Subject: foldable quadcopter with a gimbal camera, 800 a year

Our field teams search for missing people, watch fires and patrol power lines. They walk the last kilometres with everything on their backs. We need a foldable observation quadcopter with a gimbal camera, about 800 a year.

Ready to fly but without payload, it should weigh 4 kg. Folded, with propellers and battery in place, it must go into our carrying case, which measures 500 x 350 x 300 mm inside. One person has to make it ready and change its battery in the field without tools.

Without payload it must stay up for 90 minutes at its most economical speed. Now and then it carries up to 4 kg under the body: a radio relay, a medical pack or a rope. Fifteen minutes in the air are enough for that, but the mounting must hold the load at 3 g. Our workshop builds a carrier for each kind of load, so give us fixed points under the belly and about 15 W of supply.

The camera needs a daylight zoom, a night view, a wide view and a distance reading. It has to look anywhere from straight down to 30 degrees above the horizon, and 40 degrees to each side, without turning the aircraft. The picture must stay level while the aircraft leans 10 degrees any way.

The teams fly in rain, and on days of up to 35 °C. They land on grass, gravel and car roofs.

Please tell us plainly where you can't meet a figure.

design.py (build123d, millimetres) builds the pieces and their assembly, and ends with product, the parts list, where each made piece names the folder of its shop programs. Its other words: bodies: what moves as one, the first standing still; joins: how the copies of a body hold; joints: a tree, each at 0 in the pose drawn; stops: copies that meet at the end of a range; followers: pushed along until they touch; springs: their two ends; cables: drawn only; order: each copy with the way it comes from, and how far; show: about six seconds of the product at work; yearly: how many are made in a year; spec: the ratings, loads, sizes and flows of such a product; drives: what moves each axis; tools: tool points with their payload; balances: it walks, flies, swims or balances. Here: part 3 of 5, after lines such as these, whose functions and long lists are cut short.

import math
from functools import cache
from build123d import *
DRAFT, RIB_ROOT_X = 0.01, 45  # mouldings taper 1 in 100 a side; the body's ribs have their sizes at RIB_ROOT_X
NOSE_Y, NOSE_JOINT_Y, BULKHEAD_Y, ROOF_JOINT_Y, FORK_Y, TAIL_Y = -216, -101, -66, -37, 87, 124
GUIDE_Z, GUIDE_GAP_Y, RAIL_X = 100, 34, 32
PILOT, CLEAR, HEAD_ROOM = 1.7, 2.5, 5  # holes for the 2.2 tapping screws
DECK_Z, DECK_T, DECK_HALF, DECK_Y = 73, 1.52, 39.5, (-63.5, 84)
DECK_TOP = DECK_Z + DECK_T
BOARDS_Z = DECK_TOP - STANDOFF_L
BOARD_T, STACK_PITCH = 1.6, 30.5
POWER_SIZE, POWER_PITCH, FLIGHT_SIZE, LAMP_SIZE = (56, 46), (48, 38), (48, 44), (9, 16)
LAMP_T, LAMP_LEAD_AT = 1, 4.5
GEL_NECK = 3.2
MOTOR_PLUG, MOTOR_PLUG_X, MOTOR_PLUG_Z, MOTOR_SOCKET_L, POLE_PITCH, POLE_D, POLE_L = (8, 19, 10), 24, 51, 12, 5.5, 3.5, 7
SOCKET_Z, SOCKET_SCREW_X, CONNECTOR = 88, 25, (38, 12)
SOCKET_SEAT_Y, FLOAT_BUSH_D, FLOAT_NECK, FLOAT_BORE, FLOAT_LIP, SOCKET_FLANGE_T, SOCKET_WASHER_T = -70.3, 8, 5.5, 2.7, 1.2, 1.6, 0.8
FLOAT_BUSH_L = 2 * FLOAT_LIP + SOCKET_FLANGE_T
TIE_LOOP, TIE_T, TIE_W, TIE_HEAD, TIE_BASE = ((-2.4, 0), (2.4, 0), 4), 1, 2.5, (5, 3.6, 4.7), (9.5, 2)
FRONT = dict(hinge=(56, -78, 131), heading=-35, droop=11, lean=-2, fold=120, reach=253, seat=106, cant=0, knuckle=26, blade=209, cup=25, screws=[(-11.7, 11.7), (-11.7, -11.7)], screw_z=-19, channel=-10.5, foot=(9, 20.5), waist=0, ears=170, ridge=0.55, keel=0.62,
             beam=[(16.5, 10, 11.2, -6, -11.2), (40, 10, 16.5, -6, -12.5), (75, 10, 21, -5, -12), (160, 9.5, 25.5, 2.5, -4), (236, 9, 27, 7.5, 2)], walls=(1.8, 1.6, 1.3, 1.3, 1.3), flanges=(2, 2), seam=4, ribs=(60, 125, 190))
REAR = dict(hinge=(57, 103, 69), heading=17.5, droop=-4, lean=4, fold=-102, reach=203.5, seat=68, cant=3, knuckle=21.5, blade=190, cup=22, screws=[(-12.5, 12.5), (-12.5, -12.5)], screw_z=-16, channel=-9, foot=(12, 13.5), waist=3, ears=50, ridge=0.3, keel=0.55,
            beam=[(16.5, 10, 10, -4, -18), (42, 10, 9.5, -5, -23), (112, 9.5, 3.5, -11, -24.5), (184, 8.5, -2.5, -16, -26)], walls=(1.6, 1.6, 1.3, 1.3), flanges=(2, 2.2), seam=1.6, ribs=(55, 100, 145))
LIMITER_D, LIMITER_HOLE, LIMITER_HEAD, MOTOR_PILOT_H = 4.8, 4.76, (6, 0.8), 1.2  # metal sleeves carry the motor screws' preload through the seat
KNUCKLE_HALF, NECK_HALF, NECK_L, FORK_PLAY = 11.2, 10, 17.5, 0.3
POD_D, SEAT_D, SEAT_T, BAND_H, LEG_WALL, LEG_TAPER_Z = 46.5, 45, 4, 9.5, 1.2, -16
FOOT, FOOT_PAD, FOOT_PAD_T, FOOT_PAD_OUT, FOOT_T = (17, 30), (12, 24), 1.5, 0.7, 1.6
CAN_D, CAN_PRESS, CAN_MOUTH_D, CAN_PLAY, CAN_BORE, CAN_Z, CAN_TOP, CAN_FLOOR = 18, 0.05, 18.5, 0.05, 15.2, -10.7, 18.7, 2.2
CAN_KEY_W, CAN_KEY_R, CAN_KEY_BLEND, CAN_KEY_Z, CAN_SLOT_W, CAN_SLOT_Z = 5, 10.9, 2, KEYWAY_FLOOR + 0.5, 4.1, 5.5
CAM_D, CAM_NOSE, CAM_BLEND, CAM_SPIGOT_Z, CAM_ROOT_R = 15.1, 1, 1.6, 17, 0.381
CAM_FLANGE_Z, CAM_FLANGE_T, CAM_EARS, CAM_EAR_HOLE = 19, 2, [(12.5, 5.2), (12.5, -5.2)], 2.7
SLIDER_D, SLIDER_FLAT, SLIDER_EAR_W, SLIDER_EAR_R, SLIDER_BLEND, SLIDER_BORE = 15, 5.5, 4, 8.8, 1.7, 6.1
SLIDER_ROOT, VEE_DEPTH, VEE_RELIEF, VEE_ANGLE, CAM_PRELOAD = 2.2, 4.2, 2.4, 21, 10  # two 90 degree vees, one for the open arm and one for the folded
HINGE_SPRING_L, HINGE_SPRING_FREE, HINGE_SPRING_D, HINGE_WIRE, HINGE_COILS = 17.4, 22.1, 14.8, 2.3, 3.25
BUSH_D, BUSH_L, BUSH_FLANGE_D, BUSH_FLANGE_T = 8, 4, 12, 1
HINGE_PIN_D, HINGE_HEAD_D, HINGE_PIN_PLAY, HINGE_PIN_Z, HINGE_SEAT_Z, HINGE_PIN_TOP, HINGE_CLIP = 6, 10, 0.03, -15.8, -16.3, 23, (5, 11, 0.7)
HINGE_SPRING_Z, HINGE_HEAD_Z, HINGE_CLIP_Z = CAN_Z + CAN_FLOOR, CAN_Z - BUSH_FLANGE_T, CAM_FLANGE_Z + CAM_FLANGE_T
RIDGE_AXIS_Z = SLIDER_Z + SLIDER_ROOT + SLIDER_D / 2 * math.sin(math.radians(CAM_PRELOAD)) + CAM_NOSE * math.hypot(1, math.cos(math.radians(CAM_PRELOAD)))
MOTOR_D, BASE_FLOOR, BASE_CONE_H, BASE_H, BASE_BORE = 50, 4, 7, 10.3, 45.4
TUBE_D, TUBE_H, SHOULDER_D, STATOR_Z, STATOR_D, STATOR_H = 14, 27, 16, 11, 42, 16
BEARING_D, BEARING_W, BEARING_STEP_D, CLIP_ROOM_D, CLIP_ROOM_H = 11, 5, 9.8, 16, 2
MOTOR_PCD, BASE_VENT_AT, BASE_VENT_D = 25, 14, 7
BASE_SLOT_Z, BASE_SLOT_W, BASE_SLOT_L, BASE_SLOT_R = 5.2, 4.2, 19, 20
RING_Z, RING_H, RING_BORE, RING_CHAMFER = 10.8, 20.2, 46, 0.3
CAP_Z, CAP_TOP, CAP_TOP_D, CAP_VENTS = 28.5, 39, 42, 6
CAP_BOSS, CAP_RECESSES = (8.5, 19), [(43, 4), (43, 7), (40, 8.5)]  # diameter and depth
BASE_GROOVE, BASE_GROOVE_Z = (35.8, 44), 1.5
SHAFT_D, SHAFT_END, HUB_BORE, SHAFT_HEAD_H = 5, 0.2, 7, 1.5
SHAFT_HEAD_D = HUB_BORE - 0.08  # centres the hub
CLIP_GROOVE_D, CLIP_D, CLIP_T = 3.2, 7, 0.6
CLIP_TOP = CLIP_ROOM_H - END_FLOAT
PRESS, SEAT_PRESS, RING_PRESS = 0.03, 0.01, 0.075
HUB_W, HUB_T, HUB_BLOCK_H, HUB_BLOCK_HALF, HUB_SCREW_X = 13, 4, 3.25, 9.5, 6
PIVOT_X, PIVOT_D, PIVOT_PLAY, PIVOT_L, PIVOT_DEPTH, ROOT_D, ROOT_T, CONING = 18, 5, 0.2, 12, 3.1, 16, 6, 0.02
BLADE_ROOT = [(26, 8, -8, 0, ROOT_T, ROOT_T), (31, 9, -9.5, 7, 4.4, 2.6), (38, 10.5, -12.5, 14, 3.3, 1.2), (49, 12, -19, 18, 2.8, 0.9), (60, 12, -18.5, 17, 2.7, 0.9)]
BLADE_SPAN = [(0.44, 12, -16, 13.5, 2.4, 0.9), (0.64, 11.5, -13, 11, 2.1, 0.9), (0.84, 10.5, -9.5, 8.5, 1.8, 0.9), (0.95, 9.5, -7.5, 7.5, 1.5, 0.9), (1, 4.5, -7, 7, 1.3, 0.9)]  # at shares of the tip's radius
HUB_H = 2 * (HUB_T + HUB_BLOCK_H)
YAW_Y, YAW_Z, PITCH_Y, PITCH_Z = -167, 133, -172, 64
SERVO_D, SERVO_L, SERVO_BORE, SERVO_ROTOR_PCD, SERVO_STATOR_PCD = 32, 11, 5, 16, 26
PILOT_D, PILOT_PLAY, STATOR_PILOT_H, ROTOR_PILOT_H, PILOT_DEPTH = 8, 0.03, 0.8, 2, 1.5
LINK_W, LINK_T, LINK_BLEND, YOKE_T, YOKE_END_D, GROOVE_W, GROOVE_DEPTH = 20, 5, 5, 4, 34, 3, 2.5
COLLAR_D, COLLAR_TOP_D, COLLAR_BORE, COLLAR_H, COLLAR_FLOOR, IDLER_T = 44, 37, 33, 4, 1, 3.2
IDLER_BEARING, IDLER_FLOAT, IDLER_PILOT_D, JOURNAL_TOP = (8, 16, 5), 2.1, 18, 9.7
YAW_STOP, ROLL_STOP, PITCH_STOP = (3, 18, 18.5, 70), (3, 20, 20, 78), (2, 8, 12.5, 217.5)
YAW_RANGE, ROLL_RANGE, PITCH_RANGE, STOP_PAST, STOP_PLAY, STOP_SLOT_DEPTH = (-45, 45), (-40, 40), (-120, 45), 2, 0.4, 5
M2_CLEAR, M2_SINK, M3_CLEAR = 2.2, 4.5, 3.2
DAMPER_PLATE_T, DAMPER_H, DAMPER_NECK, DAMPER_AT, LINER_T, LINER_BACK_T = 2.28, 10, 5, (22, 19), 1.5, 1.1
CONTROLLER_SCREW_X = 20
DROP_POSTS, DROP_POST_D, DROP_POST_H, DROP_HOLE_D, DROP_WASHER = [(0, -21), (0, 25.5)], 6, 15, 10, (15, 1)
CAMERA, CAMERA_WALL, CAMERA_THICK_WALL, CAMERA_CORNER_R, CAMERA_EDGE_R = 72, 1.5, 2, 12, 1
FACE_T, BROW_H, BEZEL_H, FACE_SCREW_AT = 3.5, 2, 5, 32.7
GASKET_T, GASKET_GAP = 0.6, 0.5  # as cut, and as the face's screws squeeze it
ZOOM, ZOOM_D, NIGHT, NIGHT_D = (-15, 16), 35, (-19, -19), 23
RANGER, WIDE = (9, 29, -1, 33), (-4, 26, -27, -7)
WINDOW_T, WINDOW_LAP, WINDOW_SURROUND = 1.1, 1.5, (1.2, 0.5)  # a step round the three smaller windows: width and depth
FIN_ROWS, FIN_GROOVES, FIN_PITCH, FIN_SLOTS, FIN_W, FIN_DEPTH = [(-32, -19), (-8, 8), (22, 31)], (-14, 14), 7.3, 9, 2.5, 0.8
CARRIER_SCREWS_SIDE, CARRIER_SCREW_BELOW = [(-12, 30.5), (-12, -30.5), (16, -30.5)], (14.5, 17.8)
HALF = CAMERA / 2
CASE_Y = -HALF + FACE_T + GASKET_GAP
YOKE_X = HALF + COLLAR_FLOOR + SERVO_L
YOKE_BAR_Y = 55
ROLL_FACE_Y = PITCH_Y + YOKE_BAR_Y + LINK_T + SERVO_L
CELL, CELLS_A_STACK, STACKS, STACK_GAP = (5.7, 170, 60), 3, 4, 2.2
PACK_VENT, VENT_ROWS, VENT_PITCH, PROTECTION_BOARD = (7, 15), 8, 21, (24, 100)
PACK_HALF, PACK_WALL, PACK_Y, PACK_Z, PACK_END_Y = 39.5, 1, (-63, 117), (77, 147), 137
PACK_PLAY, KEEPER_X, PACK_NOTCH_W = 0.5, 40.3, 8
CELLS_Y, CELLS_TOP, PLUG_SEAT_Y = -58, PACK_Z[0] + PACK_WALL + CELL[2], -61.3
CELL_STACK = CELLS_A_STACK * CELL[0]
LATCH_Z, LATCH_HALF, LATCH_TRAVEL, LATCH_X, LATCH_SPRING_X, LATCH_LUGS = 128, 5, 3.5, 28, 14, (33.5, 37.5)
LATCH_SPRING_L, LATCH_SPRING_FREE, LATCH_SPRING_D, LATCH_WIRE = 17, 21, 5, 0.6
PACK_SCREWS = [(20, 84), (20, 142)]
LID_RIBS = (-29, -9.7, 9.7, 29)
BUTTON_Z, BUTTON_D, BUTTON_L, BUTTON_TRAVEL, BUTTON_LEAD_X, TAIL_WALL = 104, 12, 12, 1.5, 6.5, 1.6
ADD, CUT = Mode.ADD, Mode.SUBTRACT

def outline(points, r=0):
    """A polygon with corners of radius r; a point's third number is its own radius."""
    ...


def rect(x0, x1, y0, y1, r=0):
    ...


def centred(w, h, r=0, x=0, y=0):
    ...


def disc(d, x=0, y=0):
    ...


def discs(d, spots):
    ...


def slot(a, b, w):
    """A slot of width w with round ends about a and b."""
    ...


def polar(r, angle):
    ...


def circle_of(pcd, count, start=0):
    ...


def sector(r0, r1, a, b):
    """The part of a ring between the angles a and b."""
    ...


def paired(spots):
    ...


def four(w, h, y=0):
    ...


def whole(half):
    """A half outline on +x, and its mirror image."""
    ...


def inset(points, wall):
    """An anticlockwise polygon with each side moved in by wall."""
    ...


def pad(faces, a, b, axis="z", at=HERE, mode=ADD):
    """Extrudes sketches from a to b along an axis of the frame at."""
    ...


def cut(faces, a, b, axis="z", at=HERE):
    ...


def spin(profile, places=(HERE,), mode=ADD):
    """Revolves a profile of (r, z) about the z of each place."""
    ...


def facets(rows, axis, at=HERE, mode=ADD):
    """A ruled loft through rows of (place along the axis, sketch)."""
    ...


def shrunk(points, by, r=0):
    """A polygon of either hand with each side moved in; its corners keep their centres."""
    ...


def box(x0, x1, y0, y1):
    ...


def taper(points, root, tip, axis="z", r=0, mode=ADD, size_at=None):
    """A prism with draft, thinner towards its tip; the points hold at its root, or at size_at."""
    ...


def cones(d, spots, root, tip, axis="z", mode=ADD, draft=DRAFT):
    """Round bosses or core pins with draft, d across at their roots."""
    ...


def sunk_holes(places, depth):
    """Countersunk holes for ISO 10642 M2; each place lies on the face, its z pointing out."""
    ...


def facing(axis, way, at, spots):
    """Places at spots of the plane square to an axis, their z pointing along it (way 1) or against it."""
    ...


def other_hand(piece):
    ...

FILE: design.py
def foot_sketch(more=0):
    return centred(FOOT_PAD[0] + 2 * more, FOOT_PAD[1] + 2 * more, FOOT_PAD[0] / 2 + more)


@cache
def make_foot_pad():
    with BuildPart() as foot:
        pad(foot_sketch(), 0, FOOT_PAD_T)
    return foot.part


# Fold cartridge. It is packed with grease, closed by its clip with the spring inside, and goes into fork and knuckle from above

def can_key(more=0):
    """The can's key, with its blends, along +x."""
    r, half, blend = (CAN_D + CAN_PRESS) / 2 + more, CAN_KEY_W / 2 + more, CAN_KEY_BLEND - more
    x = math.sqrt((r + blend) ** 2 - (half + blend) ** 2)
    touch, tip = Vector(x, half + blend) * (r / (r + blend)), CAN_KEY_R + more
    flip = lambda v: Vector(v.X, -v.Y)
    neck, corner = Vector(x, half), Vector(tip, half)
    return Face(Wire([Edge.make_line((0, 0), touch), Edge.make_tangent_arc(neck, (-1, 0), touch), Edge.make_line(neck, corner), Edge.make_line(corner, flip(corner)), Edge.make_line(flip(corner), flip(neck)),
                      Edge.make_tangent_arc(flip(neck), (-1, 0), flip(touch)), Edge.make_line(flip(touch), (0, 0))]))


def can_inside():
    return [(CAN_BORE / 2 + 0.3, CAN_TOP), (CAN_BORE / 2, CAN_TOP - 0.3), (CAN_BORE / 2, HINGE_SPRING_Z), (BUSH_D / 2, HINGE_SPRING_Z), (BUSH_D / 2, CAN_Z)]


@cache
def make_hinge_can():
    body, mouth = (CAN_D + CAN_PRESS) / 2, (CAN_MOUTH_D - CAN_PLAY) / 2
    with BuildPart() as can:
        pad(disc(2 * body), CAN_Z, CAN_KEY_Z)
        pad([disc(2 * body), can_key()], CAN_KEY_Z, KNUCKLE_HALF)
        pad(disc(2 * mouth), KNUCKLE_HALF, CAN_TOP)
        spin([(0, CAN_TOP), *can_inside(), (0, CAN_Z)], mode=CUT)
        cut(centred(CAN_SLOT_W, 2 * CAN_D), CAN_SLOT_Z, CAN_TOP)
    return can.part


def hinge_pin_profile():
    """From the tip down to the head's end."""
    (groove, _, width), r, head = HINGE_CLIP, (HINGE_PIN_D - HINGE_PIN_PLAY) / 2, (HINGE_HEAD_D - HINGE_PIN_PLAY) / 2
    high, low = HINGE_CLIP_Z + width, HINGE_CLIP_Z - 0.05
    return [(r - 0.3, HINGE_PIN_TOP), (r, HINGE_PIN_TOP - 0.3), (r, high), (groove / 2, high), (groove / 2, low), (r, low), (r, HINGE_HEAD_Z), (head, HINGE_HEAD_Z), (head, HINGE_PIN_Z + 0.5), (head - 0.5, HINGE_PIN_Z)]


@cache
def make_hinge_pin():
    with BuildPart() as pin:
        spin([(0, HINGE_PIN_TOP), *hinge_pin_profile(), (0, HINGE_PIN_Z)])
    return pin.part


def cam_flange(more=0):
    """It covers the can's mouth, and reaches out along +x to its two screws."""
    end = CAM_EARS[0][0] + 3
    return outline([(x, y, r + more) for (x, y), r in zip(inset([(end, -8), (end, 8), (-9, 9.8), (-9, -9.8)], -more), (3, 3, 9, 9))])


def ridge_sketch():
    tip = RIDGE_AXIS_Z - CAM_NOSE * math.sqrt(2)
    return outline(whole([(0, tip, CAM_NOSE), (CAM_SPIGOT_Z - tip, CAM_SPIGOT_Z, CAM_BLEND), (12, CAM_SPIGOT_Z), (12, CAM_FLANGE_Z)]))

@cache
def make_hinge_cam():
    with BuildPart() as cam:
        pad(ridge_sketch(), -9, 9, "y")
        pad(disc(CAM_D), 0, CAM_FLANGE_Z, mode=Mode.INTERSECT)
        pad(cam_flange(), CAM_FLANGE_Z, CAM_FLANGE_Z + CAM_FLANGE_T)
        fillet([e for e in cam.edges().filter_by(GeomType.CIRCLE) if abs(e.radius - CAM_D / 2) + abs(e.arc_center.Z - CAM_FLANGE_Z) < 0.01], CAM_ROOT_R)
        cut([disc(HINGE_PIN_D), *discs(CAM_EAR_HOLE, CAM_EARS)], 0, HINGE_PIN_TOP)
    return cam.part


def slider_sketch():
    """A disc with two flats, and on each an ear that runs in a slot of the can."""
    half = [(9, -SLIDER_FLAT), (9, SLIDER_FLAT), (SLIDER_EAR_W / 2, SLIDER_FLAT, SLIDER_BLEND), (SLIDER_EAR_W / 2, SLIDER_EAR_R)]
    cross = outline(whole([(SLIDER_EAR_W / 2, -SLIDER_EAR_R), (SLIDER_EAR_W / 2, -SLIDER_FLAT, SLIDER_BLEND), *half]))
    return (cross & (disc(SLIDER_D) + centred(SLIDER_EAR_W + 1, 2 * SLIDER_EAR_R))).face()


@cache
def make_hinge_slider():
    top, relief = SLIDER_ROOT + VEE_DEPTH, VEE_RELIEF / 2
    with BuildPart() as slider:
        pad(slider_sketch(), 0, top)
        for turn in (VEE_ANGLE, -VEE_ANGLE):
            cut(outline(whole([(relief, SLIDER_ROOT), (relief, SLIDER_ROOT + relief), (VEE_DEPTH + 1, top + 1)])), -10, 10, "x", Rot(0, 0, turn))
        cut(disc(SLIDER_BORE), 0, top)
    return slider.part


def coil(outer, wire, length):
    with BuildPart() as spring:
        pad(disc(outer) - disc(outer - 2 * wire), 0, length)
    return spring.part


@cache
def make_hinge_spring():
    return coil(HINGE_SPRING_D, HINGE_WIRE, HINGE_SPRING_L)


# Rotor motor

def base_inside():
    """The bore of the motor base, from its foot up: room for the clip, and two bearing seats with a step between."""
    low, high, seat = CLIP_ROOM_H + BEARING_W, TUBE_H - BEARING_W, (BEARING_D - SEAT_PRESS) / 2  # M7 seats for 685 bearings
    return [(CLIP_ROOM_D / 2, 0), (CLIP_ROOM_D / 2, CLIP_ROOM_H), (seat + 0.3, CLIP_ROOM_H), (seat, CLIP_ROOM_H + 0.3), (seat, low), (BEARING_STEP_D / 2, low),
            (BEARING_STEP_D / 2, high), (seat, high), (seat, TUBE_H - 0.3), (seat + 0.3, TUBE_H)]


def base_outside():
    return [(TUBE_D / 2 - 0.3, TUBE_H), (TUBE_D / 2, TUBE_H - 0.3), (TUBE_D / 2, STATOR_Z), (SHOULDER_D / 2, STATOR_Z), (SHOULDER_D / 2, BASE_H), (MOTOR_D / 2, BASE_H), (MOTOR_D / 2, BASE_CONE_H), (SEAT_D / 2, 0)]


def base_slot():
    return slot(((BASE_SLOT_W - BASE_SLOT_L) / 2, BASE_SLOT_Z), ((BASE_SLOT_L - BASE_SLOT_W) / 2, BASE_SLOT_Z), BASE_SLOT_W)


@cache
def make_motor_base():
    with BuildPart() as base:
        spin(base_inside() + base_outside())
        cut(disc(BASE_BORE) - disc(SHOULDER_D), BASE_FLOOR, BASE_H)
        cut(disc(BASE_GROOVE[1]) - disc(BASE_GROOVE[0]), BASE_GROOVE_Z, BASE_FLOOR)
        cut([*discs(3, circle_of(MOTOR_PCD, 4, 45)), *discs(BASE_VENT_D, circle_of(2 * BASE_VENT_AT, 4))], 0, BASE_FLOOR)  # tapped M3; vents, one for the wires
        for k in range(4):
            cut(base_slot(), BASE_SLOT_R, MOTOR_D, "x", Rot(0, 0, 90 * k))
    return base.part


def cap_outside():
    spigot, top = (RING_BORE + RING_PRESS) / 2, RING_Z + RING_H
    return [(3.4, TUBE_H), (3.4, CAP_Z), (spigot - 0.3, CAP_Z), (spigot, CAP_Z + 0.3), (spigot, top), (MOTOR_D / 2 - 0.3, top), (MOTOR_D / 2 - 0.3, top + 2), (CAP_TOP_D / 2, CAP_TOP)]


def cap_recesses():
    """The underside's steps and their depths: the first leaves a boss round the shaft, the others a bar for the hub's screws."""
    boss, bar = disc(CAP_BOSS[0]), centred(CAP_BOSS[1], CAP_BOSS[0] + 1, CAP_BOSS[0] / 2)
    return [(disc(d) - (bar if k else boss), depth) for k, (d, depth) in enumerate(CAP_RECESSES)]


def cap_vents():
    vent = outline([(10, -3.2), (18, -7.8), (20.3, 0, 12), (18, 7.8), (10, 3.2)], 2.5)
    return [Rot(0, 0, 30 + 360 * k / CAP_VENTS) * vent for k in range(CAP_VENTS)]


@cache
def make_motor_cap():
    with BuildPart() as cap:
        spin([(SHAFT_D / 2, TUBE_H), *cap_outside(), (SHAFT_D / 2, CAP_TOP)])
        for recess, depth in cap_recesses():
            cut(recess, CAP_Z, CAP_Z + depth)
        cut(cap_vents(), CAP_Z, CAP_TOP)
        cut(discs(3, paired([(HUB_SCREW_X, 0)])), CAP_Z, CAP_TOP)  # tapped M3
    return cap.part


@cache
def make_rotor_ring():
    with BuildPart() as ring:
        pad(disc(MOTOR_D) - disc(RING_BORE), RING_Z, RING_Z + RING_H)
        chamfer(ring.edges().filter_by(GeomType.CIRCLE), RING_CHAMFER)
    return ring.part


def shaft_profile():
    r, top, groove = SHAFT_D / 2, CAP_TOP + SHAFT_HEAD_H, CLIP_TOP - CLIP_T - 0.05
    return [(r - 0.3, SHAFT_END), (r, SHAFT_END + 0.3), (r, groove), (CLIP_GROOVE_D / 2, groove), (CLIP_GROOVE_D / 2, CLIP_TOP), (r, CLIP_TOP), (r, TUBE_H), (r + PRESS / 2, TUBE_H + 0.5),
            (r + PRESS / 2, CAP_TOP), (SHAFT_HEAD_D / 2, CAP_TOP), (SHAFT_HEAD_D / 2, top - 0.3), (SHAFT_HEAD_D / 2 - 0.3, top)]


@cache
def make_motor_shaft():
    with BuildPart() as shaft:
        spin([(0, SHAFT_END), *shaft_profile(), (0, CAP_TOP + SHAFT_HEAD_H)])
    return shaft.part


def stator_teeth():
    return [Rot(0, 0, 30 * k) * rect(9, STATOR_D / 2 - 1, -1.4, 1.4) for k in range(12)]


@cache
def make_stator_core():
    with BuildPart() as core:
        pad([disc(20), *stator_teeth(), *[sector(STATOR_D / 2 - 1.3, STATOR_D / 2, 30 * k - 12, 30 * k + 12) for k in range(12)]], STATOR_Z, STATOR_Z + STATOR_H)
        cut(disc(TUBE_D + 0.05), 0, TUBE_H)
        cut(disc(TUBE_D + 0.8), STATOR_Z, STATOR_Z + 0.4)
    return core.part


@cache
def make_stator_windings():
    with BuildPart() as coils:
        for k in range(12):
            facets([(r, centred(w, STATOR_H + 5, 2, 0, STATOR_Z + STATOR_H / 2)) for r, w in ((10.3, 5), (19.1, 9))], "x", Rot(0, 0, 30 * k))
        pad(disc(24) - disc(19), STATOR_Z - 2.8, STATOR_Z - 1)  # the phases' links
        cut(stator_teeth(), STATOR_Z, STATOR_Z + STATOR_H)
    return coils.part


@cache
def make_rotor_magnets():
    outer, inner = RING_BORE / 2 - 0.05, STATOR_D / 2 + 0.5
    with BuildPart() as magnets:
        pad([sector(inner, outer, 360 / 14 * k - 10.5, 360 / 14 * k + 10.5) for k in range(14)], STATOR_Z, STATOR_Z + STATOR_H)
        pad(disc(2 * outer - 0.4) - disc(2 * inner + 0.6), STATOR_Z + STATOR_H - 0.5, CAP_Z)  # their cage
    return magnets.part


# Propeller

def hub_sketch():
    return slot((-PIVOT_X, 0), (PIVOT_X, 0), HUB_W)


@cache
def make_hub_half():
    with BuildPart() as hub:
        pad(hub_sketch(), 0, HUB_T)
        pad(centred(2 * HUB_BLOCK_HALF, HUB_W), HUB_T, HUB_H / 2)
        cut(discs(PIVOT_D, paired([(PIVOT_X, 0)])), HUB_T - PIVOT_DEPTH, HUB_T)
        cut(discs(M3_CLEAR, paired([(HUB_SCREW_X, 0)])), 0, HUB_H)
        cut(disc(HUB_BORE), 0, HUB_H)
    return hub.part


def blade_rows(arm):
    return BLADE_ROOT + [(share * arm["blade"], *sizes) for share, *sizes in BLADE_SPAN]


def blade_heights(row, share):
    """Across the blade from the trailing edge (share 0) to the leading edge: y, the camber line's z, and half the thickness."""
    r, lead, trail, pitch, thick, edge = row
    y = trail + (lead - trail) * share
    camber = (lead - trail) * 0.16 * share * (1 - share) * (1 - edge / thick)
    return y, y * math.tan(math.radians(pitch)) + camber + (r - BLADE_ROOT[0][0]) * CONING, (edge + (thick - edge) * 2.6 * share * math.sqrt(1 - share)) / 2


def blade_section(row):
    spots = [blade_heights(row, share) for share in (0, 0.2, 0.4, 0.6, 0.8, 0.93, 1)]
    top, under = ([Vector(y, z + way * half) for y, z, half in spots] for way in (1, -1))
    steps = [0, 2, 4, 6, 8, 9.3, 10]
    return Face(Wire([Edge.make_spline(top, parameters=steps), Edge.make_line(top[-1], under[-1]), Edge.make_spline(under, parameters=steps), Edge.make_line(under[0], top[0])]))


def arrow(x):
    """A triangle at x that points along y."""
    return outline([(x - 2.5, -2.5), (x + 2.5, -2.5), (x, 3)], 0.5)


def build_blade(arm):
    """It turns anticlockwise."""
    with BuildPart() as blade:
        facets([(row[0] - PIVOT_X, blade_section(row)) for row in blade_rows(arm)], "x")
        end, r = BLADE_ROOT[0][0] - PIVOT_X, ROOT_D / 2
        pad(outline([(end, -r), (end, r), (-r, r, r), (-r, -r, r)]), -ROOT_T / 2, ROOT_T / 2)
        cut(disc(PIVOT_D + PIVOT_PLAY), -ROOT_T, ROOT_T)
        facets([(-ROOT_T / 2 - 1, rect(end - 1, end + 10, -4, 4, 2)), (-0.9, rect(end - 0.8, end + 9.8, -3.8, 3.8, 1.8))], "z", mode=CUT)  # pocket under the root
        cut(arrow(end - 2), ROOT_T / 2 - 0.5, ROOT_T)  # points the way it turns
    return blade.part


@cache
def make_front_left_blade():
    return build_blade(FRONT)


@cache
def make_front_right_blade():
    return other_hand(make_front_left_blade())


@cache
def make_rear_left_blade():
    return other_hand(make_rear_right_blade())


@cache
def make_rear_right_blade():
    return build_blade(REAR)


# Gimbal. The yaw arm is drawn in the product's coordinates, the yoke and camera about the pitch axis

ROTOR_HOLES = circle_of(SERVO_ROTOR_PCD, 4, 45)
SIDE_STATOR_HOLES = circle_of(SERVO_STATOR_PCD, 3, 180)
UPRIGHT_STATOR_HOLES = circle_of(SERVO_STATOR_PCD, 3, -90)
HOUSING_HOLES = [polar(SERVO_STATOR_PCD / 2, angle) for angle in (0, 75, -75)]  # clear of the pitch stop's slot


def yaw_arm_lines():
    """The outer and the inner line of the yaw arm's side, from the yaw motor down to the roll motor."""
    start, end = YAW_Y - SERVO_D / 2, PITCH_Z - SERVO_D / 2
    outer = [(start, YAW_Z), (-148, YAW_Z, 14), (-110, 116, 14), (ROLL_FACE_Y + LINK_T, 96, 14), (ROLL_FACE_Y + LINK_T, end)]
    inner = [(start, YAW_Z - LINK_T), (-149, YAW_Z - LINK_T, 10), (-113.3, 112, 10), (ROLL_FACE_Y, 94.4, 10), (ROLL_FACE_Y, end)]
    return outer, inner


def yaw_arm_side():
    outer, inner = yaw_arm_lines()
    return outline(outer + inner[::-1])


def neck_of(d):
    """How far from a round end's middle its blends run into the link."""
    return math.sqrt((d / 2 + LINK_BLEND) ** 2 - (LINK_W / 2 + LINK_BLEND) ** 2)


def lollipop(d, reach):
    """A round end of diameter d on a link that runs along +y to reach, with blends between."""
    r, half, y = d / 2, LINK_W / 2, neck_of(d)
    touch = Vector(half + LINK_BLEND, y) * (r / (r + LINK_BLEND))
    flip = lambda v: Vector(-v.X, v.Y)
    neck, far = Vector(half, y), Vector(half, reach)
    return Face(Wire([Edge.make_three_point_arc(flip(touch), (0, -r), touch), Edge.make_tangent_arc(neck, (0, -1), touch), Edge.make_line(neck, far), Edge.make_line(far, flip(far)), Edge.make_line(flip(far), flip(neck)), Edge.make_tangent_arc(flip(neck), (0, -1), flip(touch))]))


def eight_sided(d, reach):
    """An eight-sided end, d across its flats, on a link that runs along +y to reach."""
    r, half = d / 2, LINK_W / 2
    flat = r * math.tan(math.radians(22.5))
    return outline(whole([(flat, -r, 1), (r, -flat, 1), (r, flat, 1), (half, r + flat - half, LINK_BLEND), (half, reach)]))


def stop_pins():
    """The foot of the yaw stop's pin, which stands up into the damper plate's slot, and of the two roll pins, which the yoke's bar meets."""
    (_, _, r, angle), (_, long, reach, lean) = YAW_STOP, ROLL_STOP
    x, y = polar(r, angle)
    return [Pos(x, YAW_Y + y, YAW_Z - LINK_T), *facing("y", -1, PITCH_Y + YOKE_BAR_Y + long, paired([(polar(reach, lean)[0], PITCH_Z + polar(reach, lean)[1])]))]


def stop_arc(stop, span):
    """The radius, the end angles and the width of the slot that a stop's pin runs in."""
    d, _, r, angle = stop
    return r, angle + span[0] - STOP_PAST, angle + span[1] + STOP_PAST, d + STOP_PLAY


def stop_slot(stop, span):
    r, a, b, w = stop_arc(stop, span)
    inner, outer = ([polar(r + side * w / 2, t) for t in (a, (a + b) / 2, b)] for side in (-1, 1))
    return Face(Wire([Edge.make_three_point_arc(*outer), Edge.make_tangent_arc(outer[2], polar(1, b + 90), inner[2]), Edge.make_three_point_arc(*inner[::-1]), Edge.make_tangent_arc(inner[0], polar(1, a - 90), outer[0])]))


def yaw_arm_screws():
    return facing("z", -1, YAW_Z - LINK_T, [(x, YAW_Y + y) for x, y in ROTOR_HOLES]), facing("y", 1, ROLL_FACE_Y + LINK_T, [(x, PITCH_Z + z) for x, z in UPRIGHT_STATOR_HOLES])


@cache
def make_yaw_arm():
    with BuildPart() as stock:
        pad(Pos(0, YAW_Y) * eight_sided(SERVO_D, 90), 100, YAW_Z)
        pad(Pos(0, PITCH_Z) * lollipop(SERVO_D, 40), -112, -90, "y")
    with BuildPart() as arm:
        pad(yaw_arm_side(), -SERVO_D / 2, SERVO_D / 2, "x")
        add(stock.part, mode=Mode.INTERSECT)
        cut(yaw_groove(), -GROOVE_W / 2, GROOVE_W / 2, "x")
        cut(disc(PILOT_D, 0, YAW_Y), YAW_Z - LINK_T, YAW_Z)
        cut(disc(PILOT_D, 0, PITCH_Z), ROLL_FACE_Y, ROLL_FACE_Y + PILOT_DEPTH, "y")
        for place, (d, *_) in zip(stop_pins(), (YAW_STOP, ROLL_STOP, ROLL_STOP)):
            cut(disc(d), -2, LINK_T + 1, at=place)
        for places in yaw_arm_screws():
            sunk_holes(places, LINK_T)
    return arm.part


GROOVE_R = 10  # radius of the cutter that runs out at a wire groove's ends


def yaw_groove_path():
    """The line that the groove cutter's middle follows."""
    reach = GROOVE_R - GROOVE_DEPTH
    line = [p[:2] for p in yaw_arm_lines()[1]]
    moved = inset([(YAW_Y + 2, line[0][1]), *line[1:-1], (ROLL_FACE_Y, PITCH_Z + 1)], -reach)[1:-1]
    return [(YAW_Y + 2, line[0][1] - reach), *moved, (ROLL_FACE_Y - reach, PITCH_Z + 1)]


def along(path, w):
    return [slot(a, b, w) for a, b in zip(path, path[1:])]


def yaw_groove():
    return along(yaw_groove_path(), 2 * GROOVE_R)


YOKE_KNEES = [(YOKE_X, 41.5), (34.5, YOKE_BAR_Y)]


def yoke_plan():
    end, x, y = -YOKE_END_D / 2, YOKE_X, YOKE_BAR_Y
    outer = [(x + YOKE_T, end), (x + YOKE_T, 43.5, 4), (36, y + LINK_T, 6)]
    inner = [(x, end), (*YOKE_KNEES[0], 10), (*YOKE_KNEES[1], 10)]
    return outline(whole(outer) + whole(inner)[::-1])


def yoke_groove_path():
    reach = GROOVE_R - GROOVE_DEPTH
    moved = inset([(YOKE_X, 1), *YOKE_KNEES, (1, YOKE_BAR_Y)], reach)[1:-1]
    return [(YOKE_X - reach, 1), *moved, (1, YOKE_BAR_Y - reach)]


def yoke_screws():
    sides = [p for s, holes in ((1, SIDE_STATOR_HOLES), (-1, [(-x, y) for x, y in HOUSING_HOLES])) for p in facing("x", s, s * (YOKE_X + YOKE_T), holes)]
    return sides, facing("y", -1, YOKE_BAR_Y, ROTOR_HOLES)


@cache
def make_yoke():
    with BuildPart() as yoke:
        pad(yoke_plan(), -YOKE_END_D / 2, YOKE_END_D / 2)
        pad(Rot(0, 0, -90) * lollipop(YOKE_END_D, 70), -60, 60, "x", mode=Mode.INTERSECT)
        cut(along(yoke_groove_path(), 2 * GROOVE_R), -GROOVE_W / 2, GROOVE_W / 2)
        cut(disc(PILOT_D), YOKE_BAR_Y, YOKE_BAR_Y + LINK_T, "y")
        cut(disc(PILOT_D), YOKE_X, YOKE_X + PILOT_DEPTH, "x")  # reamed in line with the idler's seat
        cut(disc(IDLER_PILOT_D), -YOKE_X - YOKE_T, -YOKE_X, "x")
        for places in yoke_screws():
            sunk_holes(places, LINK_T)
    return yoke.part


def collar_outside(height):
    return [(COLLAR_D / 2, 0), (COLLAR_D / 2, 1), (COLLAR_TOP_D / 2, height)]


@cache
def make_pitch_collar():
    with BuildPart() as collar:
        spin([(PILOT_D / 2, 0), *collar_outside(COLLAR_H), (COLLAR_BORE / 2, COLLAR_H), (COLLAR_BORE / 2, COLLAR_FLOOR), (PILOT_D / 2, COLLAR_FLOOR)])
        cut(discs(M2_CLEAR, ROTOR_HOLES), 0, COLLAR_FLOOR)
    return collar.part


# The idler's bearing floats on its journal: it takes up the stack's tolerance, and slides in by IDLER_FLOAT while the yoke goes over the pilots
IDLER_Z, IDLER_BACK = IDLER_T + IDLER_FLOAT, YOKE_X - HALF
IDLER_HOLES = circle_of(SERVO_STATOR_PCD, 3, 0)
TRUNNION_PILOT_H = 1.5


def trunnion_profile():
    pilot, journal = (PILOT_D - PILOT_PLAY) / 2, (IDLER_BEARING[0] - 0.02) / 2
    return [(pilot - 0.3, -TRUNNION_PILOT_H), (pilot, 0.3 - TRUNNION_PILOT_H), (pilot, 0), *collar_outside(IDLER_T), (journal, IDLER_T), (journal, JOURNAL_TOP - 0.3), (journal - 0.3, JOURNAL_TOP)]


def pitch_pin_spot():
    return polar(*PITCH_STOP[2:])


@cache
def make_idler_trunnion():
    with BuildPart() as trunnion:
        spin([(0, -TRUNNION_PILOT_H), *trunnion_profile(), (0, JOURNAL_TOP)])
        sunk_holes(facing("z", 1, IDLER_T, IDLER_HOLES), IDLER_T)
        cut(disc(PITCH_STOP[0], *pitch_pin_spot()), 0, IDLER_T)
    return trunnion.part


def idler_bore():
    _, outer, width = IDLER_BEARING
    seat = (outer - SEAT_PRESS) / 2  # M7 seat for a 688 bearing
    return [(seat + 0.3, IDLER_Z), (seat, IDLER_Z + 0.3), (seat, IDLER_Z + width), (7.2, IDLER_Z + width), (7.2, IDLER_BACK)]


def idler_pilot():
    r, top = (IDLER_PILOT_D - PILOT_PLAY) / 2, IDLER_BACK + STATOR_PILOT_H
    return [(r - 0.3, top), (r, top - 0.3), (r, IDLER_BACK), (SERVO_D / 2, IDLER_BACK)]


@cache
def make_idler_housing():
    with BuildPart() as housing:
        spin([*idler_bore(), (0, IDLER_BACK), (0, IDLER_BACK + STATOR_PILOT_H), *idler_pilot(), (SERVO_D / 2, IDLER_Z)])
        cut(stop_slot(PITCH_STOP, PITCH_RANGE), IDLER_Z, IDLER_Z + STOP_SLOT_DEPTH)
        cut(discs(2, HOUSING_HOLES), IDLER_Z, IDLER_BACK)  # tapped M2
    return housing.part


def damper_spots(y=0):
    return four(2 * DAMPER_AT[0], 2 * DAMPER_AT[1], y)


def damper_plate_sketch():
    x, y = DAMPER_AT
    edge = outline(whole([(x + 5.5, -y - 5.5, 5.5), (x + 5.5, y + 5.5, 5.5), (12, y + 5.5, 5), (4, DROP_POSTS[1][1] + 4, 4)]))
    lighter = [centred(9, 5, 2.4, s * 11, -18) for s in (1, -1)]
    return edge.cut(*lighter, stop_slot(YAW_STOP, YAW_RANGE), *discs(DAMPER_NECK, damper_spots())).face()


@cache
def make_damper_plate():
    with BuildPart() as plate:
        pad(damper_plate_sketch(), 0, DAMPER_PLATE_T)
        sunk_holes(facing("z", 1, DAMPER_PLATE_T, UPRIGHT_STATOR_HOLES), DAMPER_PLATE_T)
        cut(discs(2, paired([(CONTROLLER_SCREW_X, 0)])), 0, DAMPER_PLATE_T)  # tapped M2
        cut([disc(PILOT_D), *discs(3, DROP_POSTS)], 0, DAMPER_PLATE_T)  # the motor's pilot; tapped M3
    return plate.part


# Camera

def case_outside():
    return centred(CAMERA, CAMERA, CAMERA_EDGE_R)


def case_inside(less=0):
    """The underside is thicker for its slots, and the right side where the trunnion's screws go in."""
    thin, thick = HALF - CAMERA_WALL, HALF - CAMERA_THICK_WALL
    points = inset([(-thin, -thick), (thin, -thick), (thin, thin), (-thin, thin), (-thin, 20), (-thick, 15), (-thick, -15), (-thin, -20)], less)
    return outline([(*p, CAMERA_CORNER_R - less) for p in points[:4]] + points[4:])


DRIVER_WAY_D = 5
FACE_SCREWS = four(2 * FACE_SCREW_AT, 2 * FACE_SCREW_AT)
FACE_TAP_DEPTH, FACE_HEAD_D, FACE_HEAD_H = 9, 4.1, 2


def fin_lines():
    """The middle lines of the cooling slots in the camera's underside, as x and y."""
    xs = [FIN_PITCH * (k - (FIN_SLOTS - 1) / 2) for k in range(FIN_SLOTS)]
    return [((x, a + (3 if a < -30 else 0)), (x, b)) for a, b in FIN_ROWS for x in xs] + [((xs[0], y), (xs[-1], y)) for y in FIN_GROOVES]


def carrier_screws():
    return [*(p for s in (1, -1) for p in facing("x", s, s * HALF, CARRIER_SCREWS_SIDE)), *facing("z", -1, -HALF, paired([CARRIER_SCREW_BELOW]))]


@cache
def make_camera_case():
    with BuildPart() as case:
        pad(case_outside(), CASE_Y, HALF, "y")
        cut(case_inside(), CASE_Y, HALF - CAMERA_WALL, "y")
        cut(discs(2, FACE_SCREWS), CASE_Y, CASE_Y + FACE_TAP_DEPTH, "y")  # tapped M2
        cut([slot(a, b, FIN_W) for a, b in fin_lines()], -HALF, FIN_DEPTH - HALF)
        cut([disc(PILOT_D), *discs(M2_CLEAR, ROTOR_HOLES)], HALF - CAMERA_WALL, HALF, "x")  # both pilots are reamed in line
        cut([disc(PILOT_D), *discs(DRIVER_WAY_D, ROTOR_HOLES), *discs(2, SIDE_STATOR_HOLES)], -HALF, CAMERA_THICK_WALL - HALF, "x")  # ways for the driver; tapped M2
        sunk_holes(carrier_screws(), 7)
    return case.part


def bezel_sketch():
    x0, x1, z0, z1 = -HALF, 6, -4, HALF + 2
    return outline([(x0, z0, 1), (x1, z0, 1), (x1, z1 - 9, 2), (x1 - 9, z1, 2), (x0 + 12, z1, 2), (x0, z1 - 12, 2)])


def brow_sketch():
    return outline([(-5, -4), (HALF, -4), (HALF, HALF - 10, 1), (HALF - 10, HALF, 1), (-5, HALF)])


def windows(less=0):
    """Each window's outline and the height of the face round it: zoom, night camera, rangefinder, wide-angle camera."""
    pane = lambda edges, r: rect(edges[0] + less, edges[1] - less, edges[2] + less, edges[3] - less, r - less)
    return [(disc(ZOOM_D - 2 * less, *ZOOM), BEZEL_H), (disc(NIGHT_D - 2 * less, *NIGHT), 0), (pane(RANGER, 5), BROW_H), (pane(WIDE, 3.5), 0)]


WINDOW_SEAT, FACE_POCKET_DEPTH = 1.8, 0.8


def face_pocket():
    return centred(CAMERA - 5, CAMERA - 5, CAMERA_CORNER_R)


@cache
def make_camera_face():
    with BuildPart() as face:
        pad([case_outside(), bezel_sketch()], -HALF, FACE_T - HALF, "y")
        pad(brow_sketch(), -HALF - BROW_H, -HALF, "y")
        pad(bezel_sketch(), -HALF - BEZEL_H, -HALF, "y")
        for (pane, high), (opening, _) in zip(windows(), windows(WINDOW_LAP)):
            cut(pane, -HALF - high, WINDOW_SEAT - HALF - high, "y")
            cut(opening, -HALF - high, 0, "y")
        for surround, high in windows(-WINDOW_SURROUND[0])[1:]:
            cut(surround, -HALF - high, WINDOW_SURROUND[1] - HALF - high, "y")
        cut(discs(FACE_HEAD_D, FACE_SCREWS), -HALF, FACE_HEAD_H - HALF, "y")
        cut(face_pocket(), FACE_T - FACE_POCKET_DEPTH - HALF, 0, "y")
        cut(discs(M2_CLEAR, FACE_SCREWS), -HALF, 0, "y")
    return face.part


def gasket_sketch():
    return case_outside().cut(case_inside(), *discs(M2_CLEAR, FACE_SCREWS)).face()


@cache
def make_camera_gasket():
    with BuildPart() as gasket:
        pad(gasket_sketch(), 0, GASKET_T)
    return gasket.part


def module_sections(more=0, flat=True):
    """The bodies of the zoom camera, night camera, rangefinder and wide-angle camera, as the carrier holds them; flats keep the round ones level."""
    block = lambda x0, x1, z0, z1: rect(x0 - more, x1 + more, z0 - more, z1 + more, 2)
    barrel = lambda d, x, z: (disc(d + 2 * more, x, z) & rect(-40, 40, z - d / 2 - more + (1 if flat else -1), 40)).face()
    return [barrel(31, *ZOOM), barrel(19, *NIGHT), block(11, 27, 2, 28), block(-1, 23, -24.5, -9.5)]


CARRIER_Y, CARRIER_REAR_Y, CARRIER_PLAY, MODULE_PLAY, MODULE_FLANGE = (-15, -9), (16, 19), 0.25, 0.3, 1.5
PROCESSOR_Y, PROCESSOR_T, PROCESSOR_SCREWS = 28.5, 1.5, [(19.5, 19.5), (19.5, -19.5), (-19.5, -19.5)]
PROCESSOR_PLUGS = {"zoom": (-14, -9), "night": (-9, -18), "ranger": (10, 12), "wide": (7, -18), "trunk": (17.5, 0)}


@cache
def make_optics_carrier():
    """Each module's flange seats on the front plate, and the zoom's tail lies in the rear frame. They are boresighted on a collimator while their glue sets."""
    with BuildPart() as carrier:
        pad(case_inside(CARRIER_PLAY), CARRIER_Y[0], 21, "y")
        cut(rect(-40, 40, -27.5, 40), CARRIER_Y[1], 22, "y")
        cut(rect(-25, 25, -40, 0), CARRIER_Y[1], 14.5, "y")
        cut(rect(-10, 10, -40, 0), CARRIER_REAR_Y[1], 22, "y")
        pad([rect(-24, 24, -29, 24, 4), disc(36, *ZOOM)], *CARRIER_REAR_Y, "y")
        cut(rect(-19, 19.5, -23.5, 19.5, 3) - disc(36, *ZOOM), *CARRIER_REAR_Y, "y")
        pad(discs(6, PROCESSOR_SCREWS), CARRIER_REAR_Y[0], PROCESSOR_Y, "y")
        cut(discs(PILOT, PROCESSOR_SCREWS), PROCESSOR_Y - 8, PROCESSOR_Y, "y")
        pad(discs(4.6, paired([CARRIER_SCREW_BELOW])), -29, -24)
        cut(module_sections(MODULE_PLAY), CARRIER_Y[0], CARRIER_Y[1], "y")
        cut(module_sections(MODULE_PLAY)[0], *CARRIER_REAR_Y, "y")
        cut([rect(-4, 31, -7, -0.5, 3), rect(3, 8.5, 3, 31, 2.5), centred(3, 5, 0, CAMERA_WALL - HALF + 0.5, 0)], *CARRIER_Y, "y")  # windows, and room for a screw's tip
        spin([(0, 0), (0.8, 0), (0.8, -11), (0, -11)], carrier_screws(), CUT)
    return carrier.part


# Battery

def stack_x(k):
    return (k - (STACKS - 1) / 2) * (CELL_STACK + STACK_GAP)


def pack_vents():
    """A row of slots over each gap between two stacks of cells."""
    return [centred(*PACK_VENT, 2, stack_x(k + 0.5), CELLS_Y + CELL[1] / 2 + VENT_PITCH * (i - (VENT_ROWS - 1) / 2)) for k in range(STACKS - 1) for i in range(VENT_ROWS)]


@cache
def pack_room():
    (y0, y1), (z0, z1), inner = PACK_Y, PACK_Z, PACK_HALF - PACK_WALL
    with BuildPart() as room:
        taper(box(-inner, inner, y0 + PACK_WALL, y1 - PACK_WALL), z1 + 1, z0 + PACK_WALL, r=1.2, size_at=z1)
        cut(centred(CONNECTOR[0] + 5, 2 * (SOCKET_Z + CONNECTOR[1] / 2 + 2.5 - z0), 0, 0, z0), y0, PLUG_SEAT_Y, "y")  # the plug's seat
    return room.part


def pack_window(mode=ADD):
    pad(centred(CONNECTOR[0] + 0.4, CONNECTOR[1] + 0.4, 1, 0, SOCKET_Z), PACK_Y[0] - 1, PLUG_SEAT_Y + 1, "y", mode=mode)


def pack_lead_hole(mode=ADD):
    pad(disc(2.4, BUTTON_LEAD_X, CELLS_TOP + 1.3), PACK_Y[1] - 2, PACK_Y[1] + 1, "y", mode=mode)


@cache
def make_battery_case():
    (y0, y1), (z0, z1) = PACK_Y, PACK_Z
    with BuildPart() as case:
        facets([(z, rect(-half, half, y0, y1, 2)) for z, half in ((z0, PACK_HALF - DRAFT * (z1 - z0)), (z1, PACK_HALF))], "z")
        for x in (-RAIL_X, RAIL_X):  # runners, with ramps at the nose
            pad(outline([(y0 + 2.5, z0), (y0 + 9, DECK_TOP), (y1, DECK_TOP), (y1, z0)]), x - 0.8, x + 0.8, "x")
        pad([rect(-RAIL_X, RAIL_X, y - PACK_WALL, y) for y in (y0 + 9 + PACK_WALL, y1)], DECK_TOP + 0.3, z0)  # with the runners they seal the vents on the deck
        for x in (-STACK_PITCH / 2, STACK_PITCH / 2):  # the front one passes over the heads of the flight board's gel balls
            taper(box(x - PACK_NOTCH_W / 2, x + PACK_NOTCH_W / 2, y0, y0 + 12), DECK_TOP, z0, mode=CUT)
        cones(4, [(0, CELLS_Y + CELL[1] / 2)], z0, DECK_TOP)  # the sprue's stub
        add(pack_room(), mode=CUT)
        cut(pack_vents(), z0, z0 + PACK_WALL)
        pack_window(CUT)
        pack_lead_hole(CUT)
        cones(5.2, paired(PACK_SCREWS), y1 - 0.5, y1 + 7, "y")
        cut(discs(PILOT, paired(PACK_SCREWS)), y1, y1 + 7, "y")
    return case.part

@cache
def make_battery_lid():
    (y0, y1), top = PACK_Y, PACK_Z[1]
    gap = PACK_WALL + 0.15
    lip = PACK_HALF - gap
    with BuildPart() as lid:
        pad(rect(-PACK_HALF, PACK_HALF, y0, y1, 2), top, top + PACK_WALL)
        pad(rect(-lip, lip, y0 + gap, y1 - gap, 1.2) - rect(1.2 - lip, lip - 1.2, y0 + gap + 1.2, y1 - gap - 1.2), top - 2, top)
        pad([rect(x - 0.6, x + 0.6, y0 + gap, y1 - gap) for x in LID_RIBS], top - 2.3, top)
        cut(pack_vents(), top, top + PACK_WALL)
        cut(outline([(y0, top + 0.3), (y0 + 2.4, top + PACK_WALL), (y0, top + PACK_WALL)]), -PACK_HALF, PACK_HALF, "x")  # lead-in
    return lid.part


def tail_end(half, low, high):
    return outline(whole([(half, low, 4), (half, 142, 6), (half + 3.5, 151, 6), (half + 3, high - 8, 4), (22, high, 6)]))


def latch_slots(mode=ADD):
    """For each latch's body, its lugs (with room for the stub of its gate) and its spring."""
    y0, lugs, body = PACK_Y[1], LATCH_LUGS[1], LATCH_X - LATCH_TRAVEL
    for near, far, half, depth in ((body, body + 22, LATCH_HALF + 0.15, 17.2), (lugs - 4.5 - LATCH_TRAVEL, lugs, 8, 17.2), (LATCH_SPRING_X, body + 1.5, 2.8, 11.5), (LATCH_SPRING_X + 0.5, body + 1, 1.7, 16.8)):
        for s in (1, -1):
            taper(box(*sorted((s * near, s * far)), LATCH_Z - half, LATCH_Z + half), y0 - 1, y0 + depth, "y", mode=mode, size_at=y0 + depth)


@cache
def tail_room():
    """Inside the tail, in which the wall that enters the body runs on to the end."""
    y0, (z0, z1), mouth, floor = PACK_Y[1], PACK_Z, TAIL_Y + 0.3, PACK_END_Y - TAIL_WALL
    inner = PACK_HALF - TAIL_WALL
    with BuildPart() as room:
        facets([(mouth - 1, tail_end(41.7, z0 + 3, 166.6)), (PACK_END_Y - 4.5, tail_end(41.1, z0 + 3.2, 166.4)), (floor, tail_end(40, z0 + 4, 164))], "y")
        cut(rect(-50, 50, z0, z0 + 9), y0, PACK_END_Y, "y")
        taper(box(-PACK_HALF, PACK_HALF, z0, z1 + PACK_WALL), PACK_END_Y, y0, "y", 1, CUT, mouth)
        taper(box(-inner, inner, z0 + TAIL_WALL, z1 + PACK_WALL - TAIL_WALL), y0 - 1, floor, "y", 1, size_at=y0)
        cones(7.7, paired(PACK_SCREWS), PACK_END_Y, y0 + 7, "y", CUT, 1.3 * DRAFT)
        for s in (1, -1):
            x, z = PACK_SCREWS[1]
            taper(box(s * x - 2, s * x + 2, z, z1), PACK_END_Y, y0 + 7.5, "y", mode=CUT)
            for near, far, half in ((LATCH_SPRING_X - 1.6, 26, 4.3), (23, 47, 6.7), (28, 47, 9.5)):  # the latches' guides
                taper(box(*sorted((s * near, s * far)), LATCH_Z - half, LATCH_Z + half), PACK_END_Y, y0, "y", mode=CUT, size_at=y0)
    return room.part


@cache
def make_battery_tail():
    y0, (z0, z1), mouth = PACK_Y[1], PACK_Z, TAIL_Y + 0.3
    with BuildPart() as tail:
        taper(box(-PACK_HALF, PACK_HALF, z0, z1 + PACK_WALL), mouth + 1, y0, "y", 1, size_at=mouth)
        facets([(mouth, tail_end(43, z0 - 1, 168)), (PACK_END_Y - 4, tail_end(42.5, z0 - 0.85, 167.8)), (PACK_END_Y, tail_end(40.4, z0, 165))], "y")
        add(tail_room(), mode=CUT)
        cones(HEAD_ROOM + 0.2, paired(PACK_SCREWS), PACK_END_Y, y0 + 9, "y", CUT, 1.3 * DRAFT)
        cut(discs(CLEAR, paired(PACK_SCREWS)), y0, PACK_END_Y, "y")
        latch_slots(CUT)
        cut(disc(BUTTON_D + 0.2, 0, BUTTON_Z), y0, PACK_END_Y, "y")
    return tail.part


def latch_room(mode=ADD):
    cones(LATCH_SPRING_D + 0.5, [(8.6, 0)], LATCH_X, LATCH_SPRING_X + LATCH_SPRING_L, "x", mode)
    cones(3.4, [(8.6, 0)], LATCH_X, 37.5, "x", mode, 2 * DRAFT)
    for near, far, deep in ((1.7, 4.6, 37.8), (12.6, 15.5, 42)):
        taper(box(near, far, 1.5 - LATCH_HALF, LATCH_HALF - 1.5), LATCH_X, deep, "x", 0.6, mode)


@cache
def make_battery_latch():
    """Drawn on the left side, about the latches' height, with y from the case's end. It has draft both ways from its lugs."""
    with BuildPart() as latch:
        pad(outline([(LATCH_X, 0.2), (39.6, 0.2), (42.8, 3.9), (42.8, 4.5), (39.3, 4.5), (39.3, 8.5), (44, 8.6, 1), (44, 17, 1), (LATCH_X, 17)]), -LATCH_HALF, LATCH_HALF)
        facets([(x, shrunk(box(0.2, 17, -LATCH_HALF, LATCH_HALF), DRAFT * abs(x - LATCH_LUGS[0]))) for x in (LATCH_X, LATCH_LUGS[0], 44)], "x", mode=Mode.INTERSECT)
        taper(box(0.2, 17, -7.5, 7.5), *LATCH_LUGS, "x")
        latch_room(CUT)
        cut([centred(12, 1, 0, 13, z) for z in (-3, -1, 1, 3)], 43.4, 45, "x")  # grip
    return latch.part


@cache
def make_latch_spring():
    return coil(LATCH_SPRING_D, LATCH_WIRE, LATCH_SPRING_L)


# Boards

def board(size, pitch=None, thickness=BOARD_T):
    with BuildPart() as part:
        pad(centred(*size, 3 if pitch else 1), 0, thickness)
        if pitch:
            cut(discs(3.2, four(*pitch)), 0, thickness)
    return part.part


def make_power_board():
    return board(POWER_SIZE, POWER_PITCH)


def make_flight_board():
    return board(FLIGHT_SIZE, (STACK_PITCH, STACK_PITCH))


@cache
def make_lamp_board():
    return board(LAMP_SIZE, thickness=LAMP_T)


# Standard parts

def hexagon(across_flats):
    return outline(circle_of(across_flats / math.cos(math.radians(30)), 6))


@cache
def make_screw(kind, d, length):
    """The origin lies under the head, or on top of a countersunk one."""
    r = d / 2
    shank = [(r, 0.15 * d - length), (0.75 * r, -length), (0, -length)]
    if kind == "tapping":
        shank = [(r, 0.8 * d - length), (0.2, -length), (0, -length)]
    head, key = {"cap": ([(0, d), (0.85 * d, d), (0.92 * d, 0.9 * d), (0.92 * d, 0), (r, 0)], 0.8 * d),
                 "button": ([(0, 0.55 * d), (0.4 * d, 0.55 * d), (0.85 * d, 0.25 * d), (0.94 * d, 0.08 * d), (0.94 * d, 0), (r, 0)], 0.62 * d),
                 "sunk": ([(0, 0), (1.12 * d, 0), (r, -0.62 * d)], 0.65 * d),
                 "tapping": ([(0, 0.82 * d), (0.62 * d, 0.82 * d), (0.95 * d, 0.45 * d), (0.95 * d, 0), (r, 0)], 0)}[kind]
    top = head[0][1]
    with BuildPart() as screw:
        spin(head + shank)
        cut(hexagon(key) if key else [centred(d, 0.25 * d), centred(0.25 * d, d)], top - 0.4 * d, top)
    return screw.part


@cache
def make_sleeve(bore, outer, low, high):
    with BuildPart() as sleeve:
        pad(disc(outer) - disc(bore), low, high)
    return sleeve.part


@cache
def make_dowel(d, length):
    with BuildPart() as dowel:
        pad(disc(d), 0, length)
        chamfer(dowel.edges().filter_by(GeomType.CIRCLE), d / 10)
    return dowel.part


@cache
def make_outer_ring(race, outer, width):
    """A ball bearing's outer ring with its shields and its row of balls."""
    inner, rim, middle = race / 2 + 0.05, outer / 2 - 0.9, width / 2
    with BuildPart() as ring:
        spin([(rim, 0), (outer / 2, 0, 0.2), (outer / 2, width, 0.2), (rim, width), (rim, width - 0.3), (inner, width - 0.3), (inner, middle + 0.7), (inner - 0.4, middle + 0.7), (inner - 0.4, middle - 0.7), (inner, middle - 0.7), (inner, 0.3), (rim, 0.3)])
    return ring.part


@cache
def make_inner_ring(bore, race, width):
    with BuildPart() as ring:
        spin([(bore / 2, 0, 0.2), (race / 2, 0), (race / 2, width), (bore / 2, width, 0.2)])
        cut(disc(race + 1) - disc(race - 0.8), width / 2 - 0.73, width / 2 + 0.73)
    return ring.part


@cache
def make_e_clip(groove, outer, thickness):
    with BuildPart() as clip:
        pad(disc(outer).cut(disc(groove), outline([(0, -0.41 * groove), (outer, -0.6 * groove), (outer, 0.6 * groove), (0, 0.41 * groove)])).face(), 0, thickness)
    return clip.part


@cache
def make_hinge_bush():
    bore, outer, flange, end = HINGE_PIN_D / 2, BUSH_D / 2, BUSH_FLANGE_D / 2, BUSH_FLANGE_T - BUSH_L
    with BuildPart() as bush:
        spin([(bore, end), (outer - 0.3, end), (outer, end + 0.5), (outer, 0), (flange, 0), (flange, BUSH_FLANGE_T), (bore + 0.3, BUSH_FLANGE_T), (bore, BUSH_FLANGE_T - 0.3)])
    return bush.part


@cache
def make_float_bush():
    """A rubber grommet; the origin lies on its seat."""
    bore, lip, neck, top = FLOAT_BORE / 2, FLOAT_BUSH_D / 2, FLOAT_NECK / 2, FLOAT_LIP + SOCKET_FLANGE_T
    with BuildPart() as bush:
        spin([(bore, 0), (lip, 0), (lip, FLOAT_LIP), (neck, FLOAT_LIP), (neck, top), (lip, top), (lip, FLOAT_BUSH_L), (bore, FLOAT_BUSH_L)])
    return bush.part


@cache
def make_limiter():
    """The origin lies on its head, under the screw's."""
    bore, (head, thick) = M3_CLEAR / 2, LIMITER_HEAD
    with BuildPart() as limiter:
        spin([(bore, 0), (head / 2, 0), (head / 2, thick), (LIMITER_D / 2, thick), (LIMITER_D / 2, SEAT_T - 0.3), (LIMITER_D / 2 - 0.2, SEAT_T), (bore, SEAT_T)])
    return limiter.part


@cache
def make_cable_tie():
    a, b, height = TIE_LOOP
    length, thick, width = TIE_HEAD
    with BuildPart() as tie:
        pad(slot(a, b, height + 2 * TIE_T) - slot(a, b, height), -TIE_W / 2, TIE_W / 2)
        pad(centred(length, thick, 0.5, 0, -(height + thick) / 2 - 0.1), -width / 2, width / 2)
        pad(centred(TIE_BASE[0], TIE_BASE[0], 1), height / 2 + 0.4, height / 2 + TIE_BASE[1], "y")
    return tie.part



SERVO_BASE, SERVO_TAP, SERVO_PILOT_R = 4.6, 4.6, (PILOT_D - PILOT_PLAY) / 2


@cache
def make_gimbal_stator():
    with BuildPart() as stator:
        spin([(SERVO_BORE / 2, -STATOR_PILOT_H), (SERVO_PILOT_R - 0.2, -STATOR_PILOT_H), (SERVO_PILOT_R, 0.2 - STATOR_PILOT_H), (SERVO_PILOT_R, 0), (SERVO_D / 2, 0), (SERVO_D / 2, SERVO_BASE), (6, SERVO_BASE), (6, SERVO_L - 1), (SERVO_BORE / 2, SERVO_L - 1)])
        cut(discs(2, IDLER_HOLES), 0, SERVO_TAP)
    return stator.part


@cache
def make_gimbal_rotor():
    low, top = SERVO_BASE + 0.3, SERVO_L + ROTOR_PILOT_H
    with BuildPart() as rotor:
        spin([(6.03, low), (SERVO_D / 2, low), (SERVO_D / 2, SERVO_L), (SERVO_PILOT_R, SERVO_L), (SERVO_PILOT_R, top - 0.3), (SERVO_PILOT_R - 0.3, top), (SERVO_BORE / 2, top), (SERVO_BORE / 2, SERVO_L - 0.95), (6.03, SERVO_L - 0.95)])
        cut(discs(2, ROTOR_HOLES), SERVO_L - SERVO_TAP, SERVO_L)
    return rotor.part


@cache
def make_damper():
    """The origin lies on top of the damper plate."""
    neck, low, high = DAMPER_NECK / 2, -DAMPER_PLATE_T, DAMPER_H + LINER_T
    with BuildPart() as damper:
        spin([(1.2, low - 1.6), (3, low - 1.6), (3.8, low), (neck, low), (neck, 0), (4, 0), (5.6, DAMPER_H / 2, 5), (4, DAMPER_H), (neck, DAMPER_H), (neck, high), (3.8, high), (3, high + 1.6), (1.2, high + 1.6),
              (1.2, DAMPER_H - 1), (4, DAMPER_H / 2, 2), (1.2, 1)])
    return damper.part


@cache
def make_gel_ball():
    """The origin lies on the flight board's back. Four of 0.25 N/mm carry the board at about 40 Hz, half the rotors' rate in hover."""
    neck, gap = GEL_NECK / 2, DECK_Z - BOARDS_Z
    low, high = -BOARD_T, gap + DECK_T
    with BuildPart() as ball:
        spin([(0, low - 1.4), (2, low - 1.4), (2.7, low), (neck, low), (neck, 0), (2.6, 0), (3.5, gap / 2, 4), (2.6, gap), (neck, gap), (neck, high), (2.7, high), (2, high + 1.4), (0, high + 1.4)])
    return ball.part


def module(layers, holes=(), d=0):
    """An electronic unit from layers of (sketches, from, to), with its screw holes."""
    with BuildPart() as unit:
        for faces, low, high in layers:
            pad(faces, low, high)
        if holes:
            cut(discs(d, holes), -20, 20)
    return unit.part


def motor_poles(x=0, y=0):
    return discs(POLE_D, [(x, y + k * POLE_PITCH) for k in (-1, 0, 1)])
